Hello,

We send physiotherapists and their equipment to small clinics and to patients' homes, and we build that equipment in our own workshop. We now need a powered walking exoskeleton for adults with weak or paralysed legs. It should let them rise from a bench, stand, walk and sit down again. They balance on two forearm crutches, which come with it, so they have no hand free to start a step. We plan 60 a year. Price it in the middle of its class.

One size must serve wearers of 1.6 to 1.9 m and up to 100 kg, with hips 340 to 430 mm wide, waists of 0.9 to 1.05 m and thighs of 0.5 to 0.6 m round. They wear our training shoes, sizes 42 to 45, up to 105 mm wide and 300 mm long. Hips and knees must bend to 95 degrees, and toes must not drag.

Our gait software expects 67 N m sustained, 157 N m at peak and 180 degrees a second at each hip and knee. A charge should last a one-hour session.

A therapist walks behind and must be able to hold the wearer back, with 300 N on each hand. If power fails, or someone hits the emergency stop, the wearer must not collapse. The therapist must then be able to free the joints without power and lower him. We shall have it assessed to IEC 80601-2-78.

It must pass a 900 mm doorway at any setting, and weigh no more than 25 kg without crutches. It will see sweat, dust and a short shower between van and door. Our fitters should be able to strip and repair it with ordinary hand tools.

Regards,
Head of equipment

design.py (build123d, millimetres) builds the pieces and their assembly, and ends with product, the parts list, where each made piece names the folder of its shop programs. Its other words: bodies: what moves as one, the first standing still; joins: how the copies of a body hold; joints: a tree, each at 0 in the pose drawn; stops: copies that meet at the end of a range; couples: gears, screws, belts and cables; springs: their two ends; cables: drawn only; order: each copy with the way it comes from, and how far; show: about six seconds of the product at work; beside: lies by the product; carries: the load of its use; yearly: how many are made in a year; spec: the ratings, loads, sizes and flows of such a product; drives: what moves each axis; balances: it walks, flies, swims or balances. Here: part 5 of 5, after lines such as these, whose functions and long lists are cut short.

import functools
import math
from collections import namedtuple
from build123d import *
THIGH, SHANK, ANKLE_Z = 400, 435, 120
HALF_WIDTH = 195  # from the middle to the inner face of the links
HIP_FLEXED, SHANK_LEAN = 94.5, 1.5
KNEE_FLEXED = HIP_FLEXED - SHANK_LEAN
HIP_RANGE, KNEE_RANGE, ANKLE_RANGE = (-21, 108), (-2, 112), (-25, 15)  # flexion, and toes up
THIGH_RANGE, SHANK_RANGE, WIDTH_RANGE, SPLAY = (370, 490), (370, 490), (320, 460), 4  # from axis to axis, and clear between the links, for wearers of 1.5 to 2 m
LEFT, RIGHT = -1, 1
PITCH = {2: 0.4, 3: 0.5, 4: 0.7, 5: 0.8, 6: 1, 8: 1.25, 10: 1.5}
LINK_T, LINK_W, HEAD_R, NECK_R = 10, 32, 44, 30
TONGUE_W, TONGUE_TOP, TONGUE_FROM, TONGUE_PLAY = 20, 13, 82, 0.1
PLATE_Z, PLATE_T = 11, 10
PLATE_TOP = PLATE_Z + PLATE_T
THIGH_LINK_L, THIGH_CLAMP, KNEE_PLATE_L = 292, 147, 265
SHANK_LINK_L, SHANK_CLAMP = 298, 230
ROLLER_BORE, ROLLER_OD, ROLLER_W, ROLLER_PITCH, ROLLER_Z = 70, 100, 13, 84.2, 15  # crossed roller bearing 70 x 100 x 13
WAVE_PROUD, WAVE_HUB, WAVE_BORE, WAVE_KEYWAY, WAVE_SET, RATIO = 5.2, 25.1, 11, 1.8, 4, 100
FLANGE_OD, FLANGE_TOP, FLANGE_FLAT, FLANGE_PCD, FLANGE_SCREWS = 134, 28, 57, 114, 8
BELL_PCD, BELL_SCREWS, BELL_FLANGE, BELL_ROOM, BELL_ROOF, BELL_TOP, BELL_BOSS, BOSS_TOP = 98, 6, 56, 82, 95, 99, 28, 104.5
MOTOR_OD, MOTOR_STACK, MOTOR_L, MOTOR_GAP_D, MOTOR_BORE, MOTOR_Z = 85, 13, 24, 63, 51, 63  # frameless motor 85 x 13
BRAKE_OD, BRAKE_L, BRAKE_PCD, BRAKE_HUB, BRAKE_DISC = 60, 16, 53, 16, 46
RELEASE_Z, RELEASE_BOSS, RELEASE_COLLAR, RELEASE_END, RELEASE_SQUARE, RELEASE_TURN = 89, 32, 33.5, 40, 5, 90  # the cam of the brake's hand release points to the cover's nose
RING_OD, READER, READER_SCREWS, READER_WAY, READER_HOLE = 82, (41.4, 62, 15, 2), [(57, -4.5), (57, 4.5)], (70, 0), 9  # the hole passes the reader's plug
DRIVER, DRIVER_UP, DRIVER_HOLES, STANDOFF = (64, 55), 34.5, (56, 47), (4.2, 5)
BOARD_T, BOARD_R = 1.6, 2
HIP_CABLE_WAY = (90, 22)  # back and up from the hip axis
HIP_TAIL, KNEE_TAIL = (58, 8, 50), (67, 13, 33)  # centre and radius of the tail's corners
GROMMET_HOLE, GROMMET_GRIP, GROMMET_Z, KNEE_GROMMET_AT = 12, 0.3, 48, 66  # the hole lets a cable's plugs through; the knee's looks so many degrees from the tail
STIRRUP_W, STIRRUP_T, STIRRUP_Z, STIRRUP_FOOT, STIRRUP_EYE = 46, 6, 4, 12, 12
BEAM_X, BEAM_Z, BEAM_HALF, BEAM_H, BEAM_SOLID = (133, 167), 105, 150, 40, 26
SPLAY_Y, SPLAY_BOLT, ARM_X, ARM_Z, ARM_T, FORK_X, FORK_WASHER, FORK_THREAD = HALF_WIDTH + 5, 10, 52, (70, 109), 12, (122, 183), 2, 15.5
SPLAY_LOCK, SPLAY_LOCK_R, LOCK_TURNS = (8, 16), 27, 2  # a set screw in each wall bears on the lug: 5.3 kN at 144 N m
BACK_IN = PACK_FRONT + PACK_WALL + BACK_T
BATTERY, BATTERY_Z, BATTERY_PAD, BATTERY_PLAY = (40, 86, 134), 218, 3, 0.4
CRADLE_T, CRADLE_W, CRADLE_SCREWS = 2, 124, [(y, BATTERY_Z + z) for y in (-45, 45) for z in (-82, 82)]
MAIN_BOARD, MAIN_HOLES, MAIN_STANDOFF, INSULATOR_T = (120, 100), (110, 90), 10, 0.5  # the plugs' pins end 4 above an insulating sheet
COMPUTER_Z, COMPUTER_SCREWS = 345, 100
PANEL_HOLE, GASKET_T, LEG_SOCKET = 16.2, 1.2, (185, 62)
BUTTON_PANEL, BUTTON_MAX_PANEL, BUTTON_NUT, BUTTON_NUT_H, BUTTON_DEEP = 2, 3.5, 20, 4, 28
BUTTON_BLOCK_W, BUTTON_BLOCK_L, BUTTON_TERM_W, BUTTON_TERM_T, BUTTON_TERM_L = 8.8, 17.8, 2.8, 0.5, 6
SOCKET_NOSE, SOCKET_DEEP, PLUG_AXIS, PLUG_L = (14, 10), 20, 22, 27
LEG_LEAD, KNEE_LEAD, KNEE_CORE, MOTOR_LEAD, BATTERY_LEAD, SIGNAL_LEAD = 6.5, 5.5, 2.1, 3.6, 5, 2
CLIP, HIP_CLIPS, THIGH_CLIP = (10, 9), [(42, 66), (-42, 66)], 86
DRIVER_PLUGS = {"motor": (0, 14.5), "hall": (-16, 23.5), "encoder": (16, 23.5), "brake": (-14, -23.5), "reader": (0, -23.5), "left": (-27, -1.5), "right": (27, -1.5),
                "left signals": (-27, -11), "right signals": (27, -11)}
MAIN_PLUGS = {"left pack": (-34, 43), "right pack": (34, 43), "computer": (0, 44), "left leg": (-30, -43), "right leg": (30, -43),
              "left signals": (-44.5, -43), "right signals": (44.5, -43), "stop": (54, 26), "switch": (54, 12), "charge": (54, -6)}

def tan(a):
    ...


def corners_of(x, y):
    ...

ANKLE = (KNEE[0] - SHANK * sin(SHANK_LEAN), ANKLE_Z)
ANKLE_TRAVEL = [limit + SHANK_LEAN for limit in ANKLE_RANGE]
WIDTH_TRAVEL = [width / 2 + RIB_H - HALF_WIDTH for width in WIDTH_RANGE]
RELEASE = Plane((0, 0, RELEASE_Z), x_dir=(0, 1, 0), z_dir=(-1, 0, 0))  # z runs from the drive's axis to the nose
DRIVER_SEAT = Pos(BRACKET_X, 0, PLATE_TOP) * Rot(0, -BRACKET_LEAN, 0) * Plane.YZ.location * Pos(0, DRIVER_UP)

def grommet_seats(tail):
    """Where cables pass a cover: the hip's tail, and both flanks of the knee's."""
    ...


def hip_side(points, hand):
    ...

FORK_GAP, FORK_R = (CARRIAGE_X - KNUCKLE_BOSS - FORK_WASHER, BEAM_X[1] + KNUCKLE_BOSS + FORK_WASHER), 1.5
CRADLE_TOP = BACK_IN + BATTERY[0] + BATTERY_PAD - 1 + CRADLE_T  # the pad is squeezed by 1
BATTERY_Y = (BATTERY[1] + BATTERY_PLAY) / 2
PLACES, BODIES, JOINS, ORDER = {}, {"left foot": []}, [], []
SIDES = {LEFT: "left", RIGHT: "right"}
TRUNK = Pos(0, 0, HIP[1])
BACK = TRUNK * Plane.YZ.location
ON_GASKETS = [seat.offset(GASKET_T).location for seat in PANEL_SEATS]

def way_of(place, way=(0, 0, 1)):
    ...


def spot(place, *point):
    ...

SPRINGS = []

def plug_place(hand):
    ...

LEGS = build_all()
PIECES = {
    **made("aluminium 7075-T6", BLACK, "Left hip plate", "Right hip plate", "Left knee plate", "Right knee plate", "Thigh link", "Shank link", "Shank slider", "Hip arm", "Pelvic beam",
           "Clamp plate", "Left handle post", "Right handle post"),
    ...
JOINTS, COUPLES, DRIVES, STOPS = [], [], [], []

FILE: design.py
TRAVEL = {"hip": [a - HIP_FLEXED for a in HIP_RANGE], "knee": [KNEE_FLEXED - a for a in KNEE_RANGE[::-1]]}
RAISED = {"right knee": 60}


def add_joint(hand, name, kind, upper, lower, at, axis, travel, **more):
    side = SIDES[hand]
    pair = [body if body == "trunk" else f"{side} {body}" for body in (upper, lower)][::hand]
    JOINTS.append({"name": f"{side} {name}", "type": kind, "on": pair[0], "moves": pair[1], "at": at, "axis": [hand * v for v in axis], "range": list(travel), **more})


for hand, leg in LEGS.items():
    side, first = SIDES[hand], len(JOINTS)
    splay_at = spot(TRUNK, sum(FORK_GAP) / 2, hand * SPLAY_Y, BEAM_Z)
    add_joint(hand, "hip width", "slide", "trunk", "carriage", splay_at, [0, hand, 0], WIDTH_TRAVEL, holds_by=[leg["width clamp"], leg["carriage"]], after=RAISED)
    add_joint(hand, "hip splay", "hinge", "carriage", "hip", splay_at, [hand, 0, 0], [-SPLAY, SPLAY], holds_by=[leg["locks"][f"{side} outer lock"][0], leg["carriage"]],
              after=RAISED | {lock: 360 * LOCK_TURNS for lock in leg["locks"]})
    add_joint(hand, "hip", "hinge", "hip", "thigh", spot(leg["thigh"], 0, 0, PLATE_TOP), [0, 1, 0], TRAVEL["hip"])
    add_joint(hand, "thigh length", "slide", "thigh", "knee", spot(leg["thigh"], THIGH_CLAMP, 0, TONGUE_TOP), way_of(leg["thigh"], (1, 0, 0)), [v - THIGH for v in THIGH_RANGE],
              holds_by=[leg["knee"]["plate"], leg["hip"]["link"]], after=RAISED)
    add_joint(hand, "knee", "hinge", "knee", "shank", spot(leg["shank"], 0, 0, PLATE_TOP), [0, 1, 0], TRAVEL["knee"])
    add_joint(hand, "shank length", "slide", "shank", "ankle", spot(leg["shank"], SHANK_CLAMP, 0, TONGUE_TOP), way_of(leg["shank"], (1, 0, 0)), [v - SHANK for v in SHANK_RANGE],
              holds_by=[leg["shank clamps"][0], leg["ankle"]["slider"]], after=RAISED)
    add_joint(hand, "ankle", "hinge", "ankle", "foot", [ANKLE[0], hand * (HALF_WIDTH + STIRRUP_Z), ANKLE_Z], [0, 1, 0], ANKLE_TRAVEL, holds_by="load", after=RAISED)
    JOINTS[first:] = JOINTS[first:][::hand]
    STOPS += [{"joint": f"{side} ankle", "at": at, "between": [leg["ankle"]["stirrup"], stop]} for at, stop in zip(ANKLE_TRAVEL, leg["ankle"]["stops"])]
    STOPS += [{"joint": f"{side} hip width", "at": at, "between": [leg["width stop"], leg["beam"]]} for at in WIDTH_TRAVEL]
    for lock, (_, seat) in leg["locks"].items():
        JOINTS.append({"name": lock, "type": "screw", "on": f"{side} hip", "moves": lock, "at": spot(seat, 0, 0, 0), "axis": way_of(seat), "pitch": PITCH[SPLAY_LOCK[0]], "range": [0, 360 * LOCK_TURNS]})
    for joint in ("hip", "knee"):
        name = f"{side} {joint}"
        STOPS += [{"joint": name, "at": at, "between": [leg[joint]["pin"], leg[joint]["plate"]]} for at in TRAVEL[joint]]
        JOINTS.append({"name": f"{name} rotor", "type": "hinge", "on": name, "moves": f"{name} rotor", "at": spot(leg[joint]["base"], 0, 0, MOTOR_Z), "axis": [0, 1, 0]})
        release = leg[joint]["base"] * RELEASE.location
        JOINTS.append({"name": f"{name} release", "type": "hinge", "on": name, "moves": f"{name} release", "at": spot(release, 0, 0, RELEASE_BOSS), "axis": way_of(release),
                       "range": [0, RELEASE_TURN], "holds_by": leg[joint]["brake"]})
        STOPS += [{"joint": f"{name} release", "at": at, "between": leg[joint]["brake"][::-1]} for at in (0, RELEASE_TURN)]
        COUPLES.append({"follows": f"{name} rotor", "drive": name, "ratio": -RATIO, "between": leg[joint]["gear"], "unit": True})
        DRIVES.append({"joint": name, "by": leg[joint]["motor"], "rated": 67, "peak": 157, "speed": 180, "brake": True})  # the reducer's ratings; the brake holds 160 N m


def stance(hips, knees, ankles):
    """Joint values for these flexions (left, right), in degrees from upright."""
    return {f"{side} {joint}": value for side, hip, knee, ankle in zip(SIDES.values(), hips, knees, ankles)
            for joint, value in (("hip", hip - HIP_FLEXED), ("knee", KNEE_FLEXED - knee), ("ankle", ankle + SHANK_LEAN))}


SHOW = [
    {"move": stance((103, 103), (91, 91), (12, 12)), "seconds": 0.8},
    {"move": stance((3, 3), (3, 3), (3, 3)), "seconds": 1.8},
    {"move": stance((3, 32), (3, 62), (3, 3)), "seconds": 0.7},
    {"move": stance((-10, 24), (1, 6), (13, 0)), "seconds": 0.7},
    {"move": stance((3, 32), (3, 62), (3, 3)), "seconds": 0.6},
    {"move": stance((3, 3), (3, 3), (3, 3)), "seconds": 0.6},
    {"move": stance((HIP_FLEXED,) * 2, (KNEE_FLEXED,) * 2, (-SHANK_LEAN,) * 2), "seconds": 1.6},
]


def cable(d, finish, *runs):
    """A cable round the corners of its runs, each given as (body, frame, points)."""
    corners = [(body, Vector(spot(frame, *point))) for body, frame, points in runs for point in points]
    ways = [b - a for (_, a), (_, b) in zip(corners, corners[1:])]
    turns = [0, *(tan(a.get_angle(b) / 2) for a, b in zip(ways, ways[1:])), 0]
    through = [(corners[0][0], corners[0][1], ways[0])]
    for k, (body, corner) in enumerate(corners[1:-1], 1):
        reach = turns[k] * min(8 * d, *(ways[i].length / (turns[i] + turns[i + 1]) for i in (k - 1, k)))
        through += [(body, corner - ways[k - 1].normalized() * reach, ways[k - 1]), (body, corner + ways[k].normalized() * reach, ways[k])]
    through.append((corners[-1][0], corners[-1][1], ways[-1]))
    through = [a for a, b in zip(through, through[1:]) if (a[1] - b[1]).length > 1] + through[-1:]
    return {"d": d, "finish": finish, "through": [[body, [round(v, 1) for v in point], [round(v, 3) for v in way.normalized()]] for body, point, way in through]}


def on_driver(plug, lift=1):
    return tuple(spot(DRIVER_SEAT, *DRIVER_PLUGS[plug], STANDOFF[1] + BOARD_T + lift))


def on_main(plug, lift=1):
    return MAIN_PLUGS[plug][0], BATTERY_Z + MAIN_PLUGS[plug][1], CRADLE_TOP - CRADLE_T + MAIN_STANDOFF + BOARD_T + lift


def drive_leads(body, base):
    coils = MOTOR_Z + (MOTOR_L + MOTOR_STACK) / 2
    runs = [(MOTOR_LEAD, "orange rubber", [(37, 0, coils + 1.7), (44, 0, coils + 7), (56, 0, coils + 10), on_driver("motor", 2.6)]),
            (SIGNAL_LEAD, "grey rubber", [(35, -4, coils + 1), (45, -4, coils + 5), (54, -13, coils + 6), (61, -16, coils + 3), on_driver("hall", 2)]),
            (SIGNAL_LEAD, "grey rubber", [(10, 0, BOSS_TOP + 1.8), (20, 0, BOSS_TOP + 1.2), (38, 6, BELL_TOP + 0.5), (54, 13, coils + 8), (62, 16, coils + 2), on_driver("encoder", 2)]),
            (SIGNAL_LEAD, "red rubber", [(BRAKE_OD / 2 - 0.3, 4, BELL_ROOF - 6), (58, 4, BELL_ROOF - 6), (73, 2, coils - 8), (76, -14, 48), on_driver("brake", 2)]),
            (SIGNAL_LEAD, "grey rubber", [(READER[1] - 1, 0, ROLLER_Z - 1.5), (*READER_WAY, ROLLER_Z - 1.5), (*READER_WAY, FLANGE_TOP), on_driver("reader", 2)])]
    return [cable(d, finish, (body, base, points)) for d, finish, points in runs]


def leg_leads(hand, leg):
    side, hip, knee = SIDES[hand], leg["hip"]["base"], leg["knee"]["base"]
    rail, gap, inlet, outlet = LINK_W / 2 + CLIP[1] / 2, PLATE_Z - CLIP[1] / 2, SIDES[hand], SIDES[-hand]
    tail, flank = (grommet_seats(cover)[-1].location for cover in (HIP_TAIL, KNEE_TAIL))
    to_hip = cable(LEG_LEAD, "black rubber", ("trunk", plug_place(hand), [(PLUG_L, 0, PLUG_AXIS), (PLUG_L + 34, 0, PLUG_AXIS)]),
                   (f"{side} hip", hip, hip_side([(186, -14, -14), (160, 6, GROMMET_Z + 4)], hand) + [spot(tail, 0, 0, 18), spot(tail, 0, 0, -12), on_driver(inlet, 3)]))
    (x, up), sheath_end = HIP_CABLE_WAY, spot(flank, 0, 0, -8)
    to_knee = cable(KNEE_LEAD, "black rubber",
                    (f"{side} hip", hip, [on_driver(outlet)] + hip_side([(x, up, GROMMET_Z), (x, up, -9), (66, 50, -3), (50, 66, gap), (-58, 66, gap), (-100, 98, gap), (-160, 96, gap)], hand)),
                    (f"{side} thigh", leg["thigh"], [(x, hand * y, z) for x, y, z in ((152, 46, 5), (50, 60, 5), (52, rail, 5), (170, rail, 5), (205, rail, 25), (272, rail, 25))]),
                    (f"{side} knee", knee, [(x, -hand * y, z) for x, y, z in ((96, 56, 26), (88, 108, 34), (54, 108, GROMMET_Z + 2), spot(flank, 0, 0, 14), sheath_end)]))
    cores = []  # in the knee's cover the sheath ends, and the cores loop to their plugs
    for d, finish, plug, pin, loop in ((KNEE_CORE, "red rubber", outlet, 2.5, 18), (KNEE_CORE, "black rubber", outlet, -2.5, 18), (SIGNAL_LEAD, "grey rubber", f"{outlet} signals", 0, 15)):
        far, y, z = on_driver(plug, loop)
        run = [(x, -hand * aside, high + pin / 2) for x, aside, high in (sheath_end, spot(flank, 0, 0, -18))]
        cores.append(cable(d, finish, (f"{side} knee", knee, [*run, (far, -hand * 35, z + pin), (far, y, z + pin), (on_driver(plug, 2)[0], y, z + pin)])))
    return [to_hip, to_knee, *cores, *drive_leads(f"{side} hip", hip), *drive_leads(f"{side} knee", knee)]


def pack_leads():
    top, middle, over = BATTERY_Z + BATTERY[2] / 2, BACK_IN + BATTERY[0] / 2, on_main("stop", 8)[2]
    runs = [(BATTERY_LEAD, "red rubber", [(hand * BATTERY_Y, top - 3, middle), (hand * BATTERY_Y, top + 23, middle), (hand * 34, top + 23, over), on_main(f"{side} pack", 3)]) for hand, side in SIDES.items()]
    for hand, side in SIDES.items():
        socket = Plane.YZ.location.inverse() * ON_GASKETS[hand == RIGHT]
        for d, finish, plug, aside in ((BATTERY_LEAD, "black rubber", "leg", -1.5), (SIGNAL_LEAD, "grey rubber", "signals", 3)):
            y = MAIN_PLUGS[f"{side} {plug}"][0]
            runs.append((d, finish, [on_main(f"{side} {plug}", 3), (y, 145, LEG_SOCKET[0]), (y, LEG_SOCKET[1] + aside, LEG_SOCKET[0] - 4), spot(socket, aside, 0, -SOCKET_DEEP)]))
    runs.append((3, "grey rubber", [on_main("computer", 2), (0, top + 16, over), (0, top + 16, BACK_IN + 10), (0, COMPUTER_Z - 29, BACK_IN + 10)]))
    two, four = [(0, k * 4.4) for k in (-1, 1)], corners_of(BUTTON_BLOCK_W, BUTTON_BLOCK_L - 1.6 * BUTTON_TERM_W)
    wires = (("stop", four, BUTTON_DEEP + 3, 1.8, 20, (-10, -30)), ("switch", two, 26, 1.8, 30, (0, -30)), ("charge", two, 18, 2.6, 26, (-25, 0)))
    for (plug, terminals, deep, d, lift, (aside, below)), seat in zip(wires, ON_GASKETS[2:]):
        for k, terminal in enumerate(terminals):
            end, pin = spot(Plane.YZ.location.inverse() * seat, *terminal, -deep), (k + 0.5 - len(terminals) / 2) * (d + 1)
            x, up, back = on_main(plug, 2)
            runs.append((d, ("black rubber", "red rubber")[k % 2], [(x, up + pin, back), (x, up + pin, back + lift - pin), (end[0] + aside, end[1] + below, end[2]), end]))
    return [cable(d, finish, ("trunk", BACK, points)) for d, finish, points in runs]

# Rails; all wires are PTFE-insulated, and a lead with several cores and plugs is drawn as one cable
#   24 V pack (21 to 29.4 V): two 7S2P packs, 30 A each, by 2 x 2.5 mm2 to the main board, each through its own fuse. The charge socket (7 A) feeds it through a fuse.
#   24 V drives: from the pack rail through the main relay, then a 20 A fuse for each leg;
#     2 x 2.5 mm2, CAN and the safe line to each hip's driver, 2 x 1.5 mm2, CAN and the safe line on to the knee's.
#     The relay closes once a precharge has filled the drivers' 2.4 mF: a 0.2 A resettable fuse, a transistor that the supervisor turns on for 0.3 s at most, and 25 ohm.
#   24 V safe line, 1.3 A: through a 3 A fuse, the power switch, the stop button and a transistor of the supervisor to every brake and every driver's gate supply.
#   5 V 3 A and 3.3 V: a step-down on the main board, behind the power switch; they feed the computer, the controller and its inertial sensor.
#   12 V, 5 V and 3.3 V in each drive: made on its driver board for the gate drivers, the sensors and the controller.
# Each of the four drives: motor on the driver's bridge (14 A rated, 30 A peak, 3 x 1 mm2); brake on its brake output (24 V, 0.3 A);
#   Hall sensors, motor encoder and output encoder on three inputs, each with a lead of its own.
# All four drivers are one board; at the knees, where the bus ends, its onward sockets stay empty.
# One contact of the stop button opens the main relay, the other the safe line: the bridges open and the brakes close whatever the motors feed back. The logic stays on.
# On a fault the supervisor opens relay, precharge and safe line likewise. Without power a helper frees each joint at the knob of its brake.
CABLES = pack_leads() + [lead for hand, leg in LEGS.items() for lead in leg_leads(hand, leg)]

# A wearer of 100 kg: he stands on the insoles, and as he rises he lies in the thigh cuffs and pulls on the shank straps and the top belt.
CARRIES = [{"on": ["Insole-1", "Insole-2"], "newtons": 1000}, {"on": ["Left thigh lining-1", "Right thigh lining-1"], "newtons": 750},
           {"on": ["Shank flap-1", "Shank flap-2"], "newtons": 750, "way": [-1, 0, 0]}, {"on": ["Upper belt-1"], "newtons": 800, "way": [-1, 0, 0]}]
LOADS = [{"joint": drive["joint"], "newton_metres": drive["peak"]} for drive in DRIVES]
LOADS += [{"joint": f"{side} ankle", "newton_metres": 150} for side in SIDES.values()]  # his weight and the robot's on the ball of one foot
LOADS += [{"joint": f"{side} hip splay", "newton_metres": 144} for side in SIDES.values()]  # sideways, through the whole leg that stands
LOADS += [{"on": f"Handle grip-{k}", "newtons": 300, "way": [1, 0, 0]} for k in (1, 2)]  # a helper holds him back

product = {
    "name": "Powered lower limb exoskeleton",
    "yearly": 60,
    "pieces": PIECES,
    "bodies": BODIES,
    "joins": JOINS,
    "joints": JOINTS,
    "stops": STOPS,
    "couples": COUPLES,
    "drives": DRIVES,
    "springs": SPRINGS,
    "cables": CABLES,
    "order": ORDER,
    "show": SHOW,
    "balances": True,
    "carries": CARRIES,
    "beside": [name for name in BODIES["left foot"] if name.startswith("Crutch")],
    "spec": {"grams": 25000 + 2 * 615, "volts": 25.55, "loads": LOADS},
}
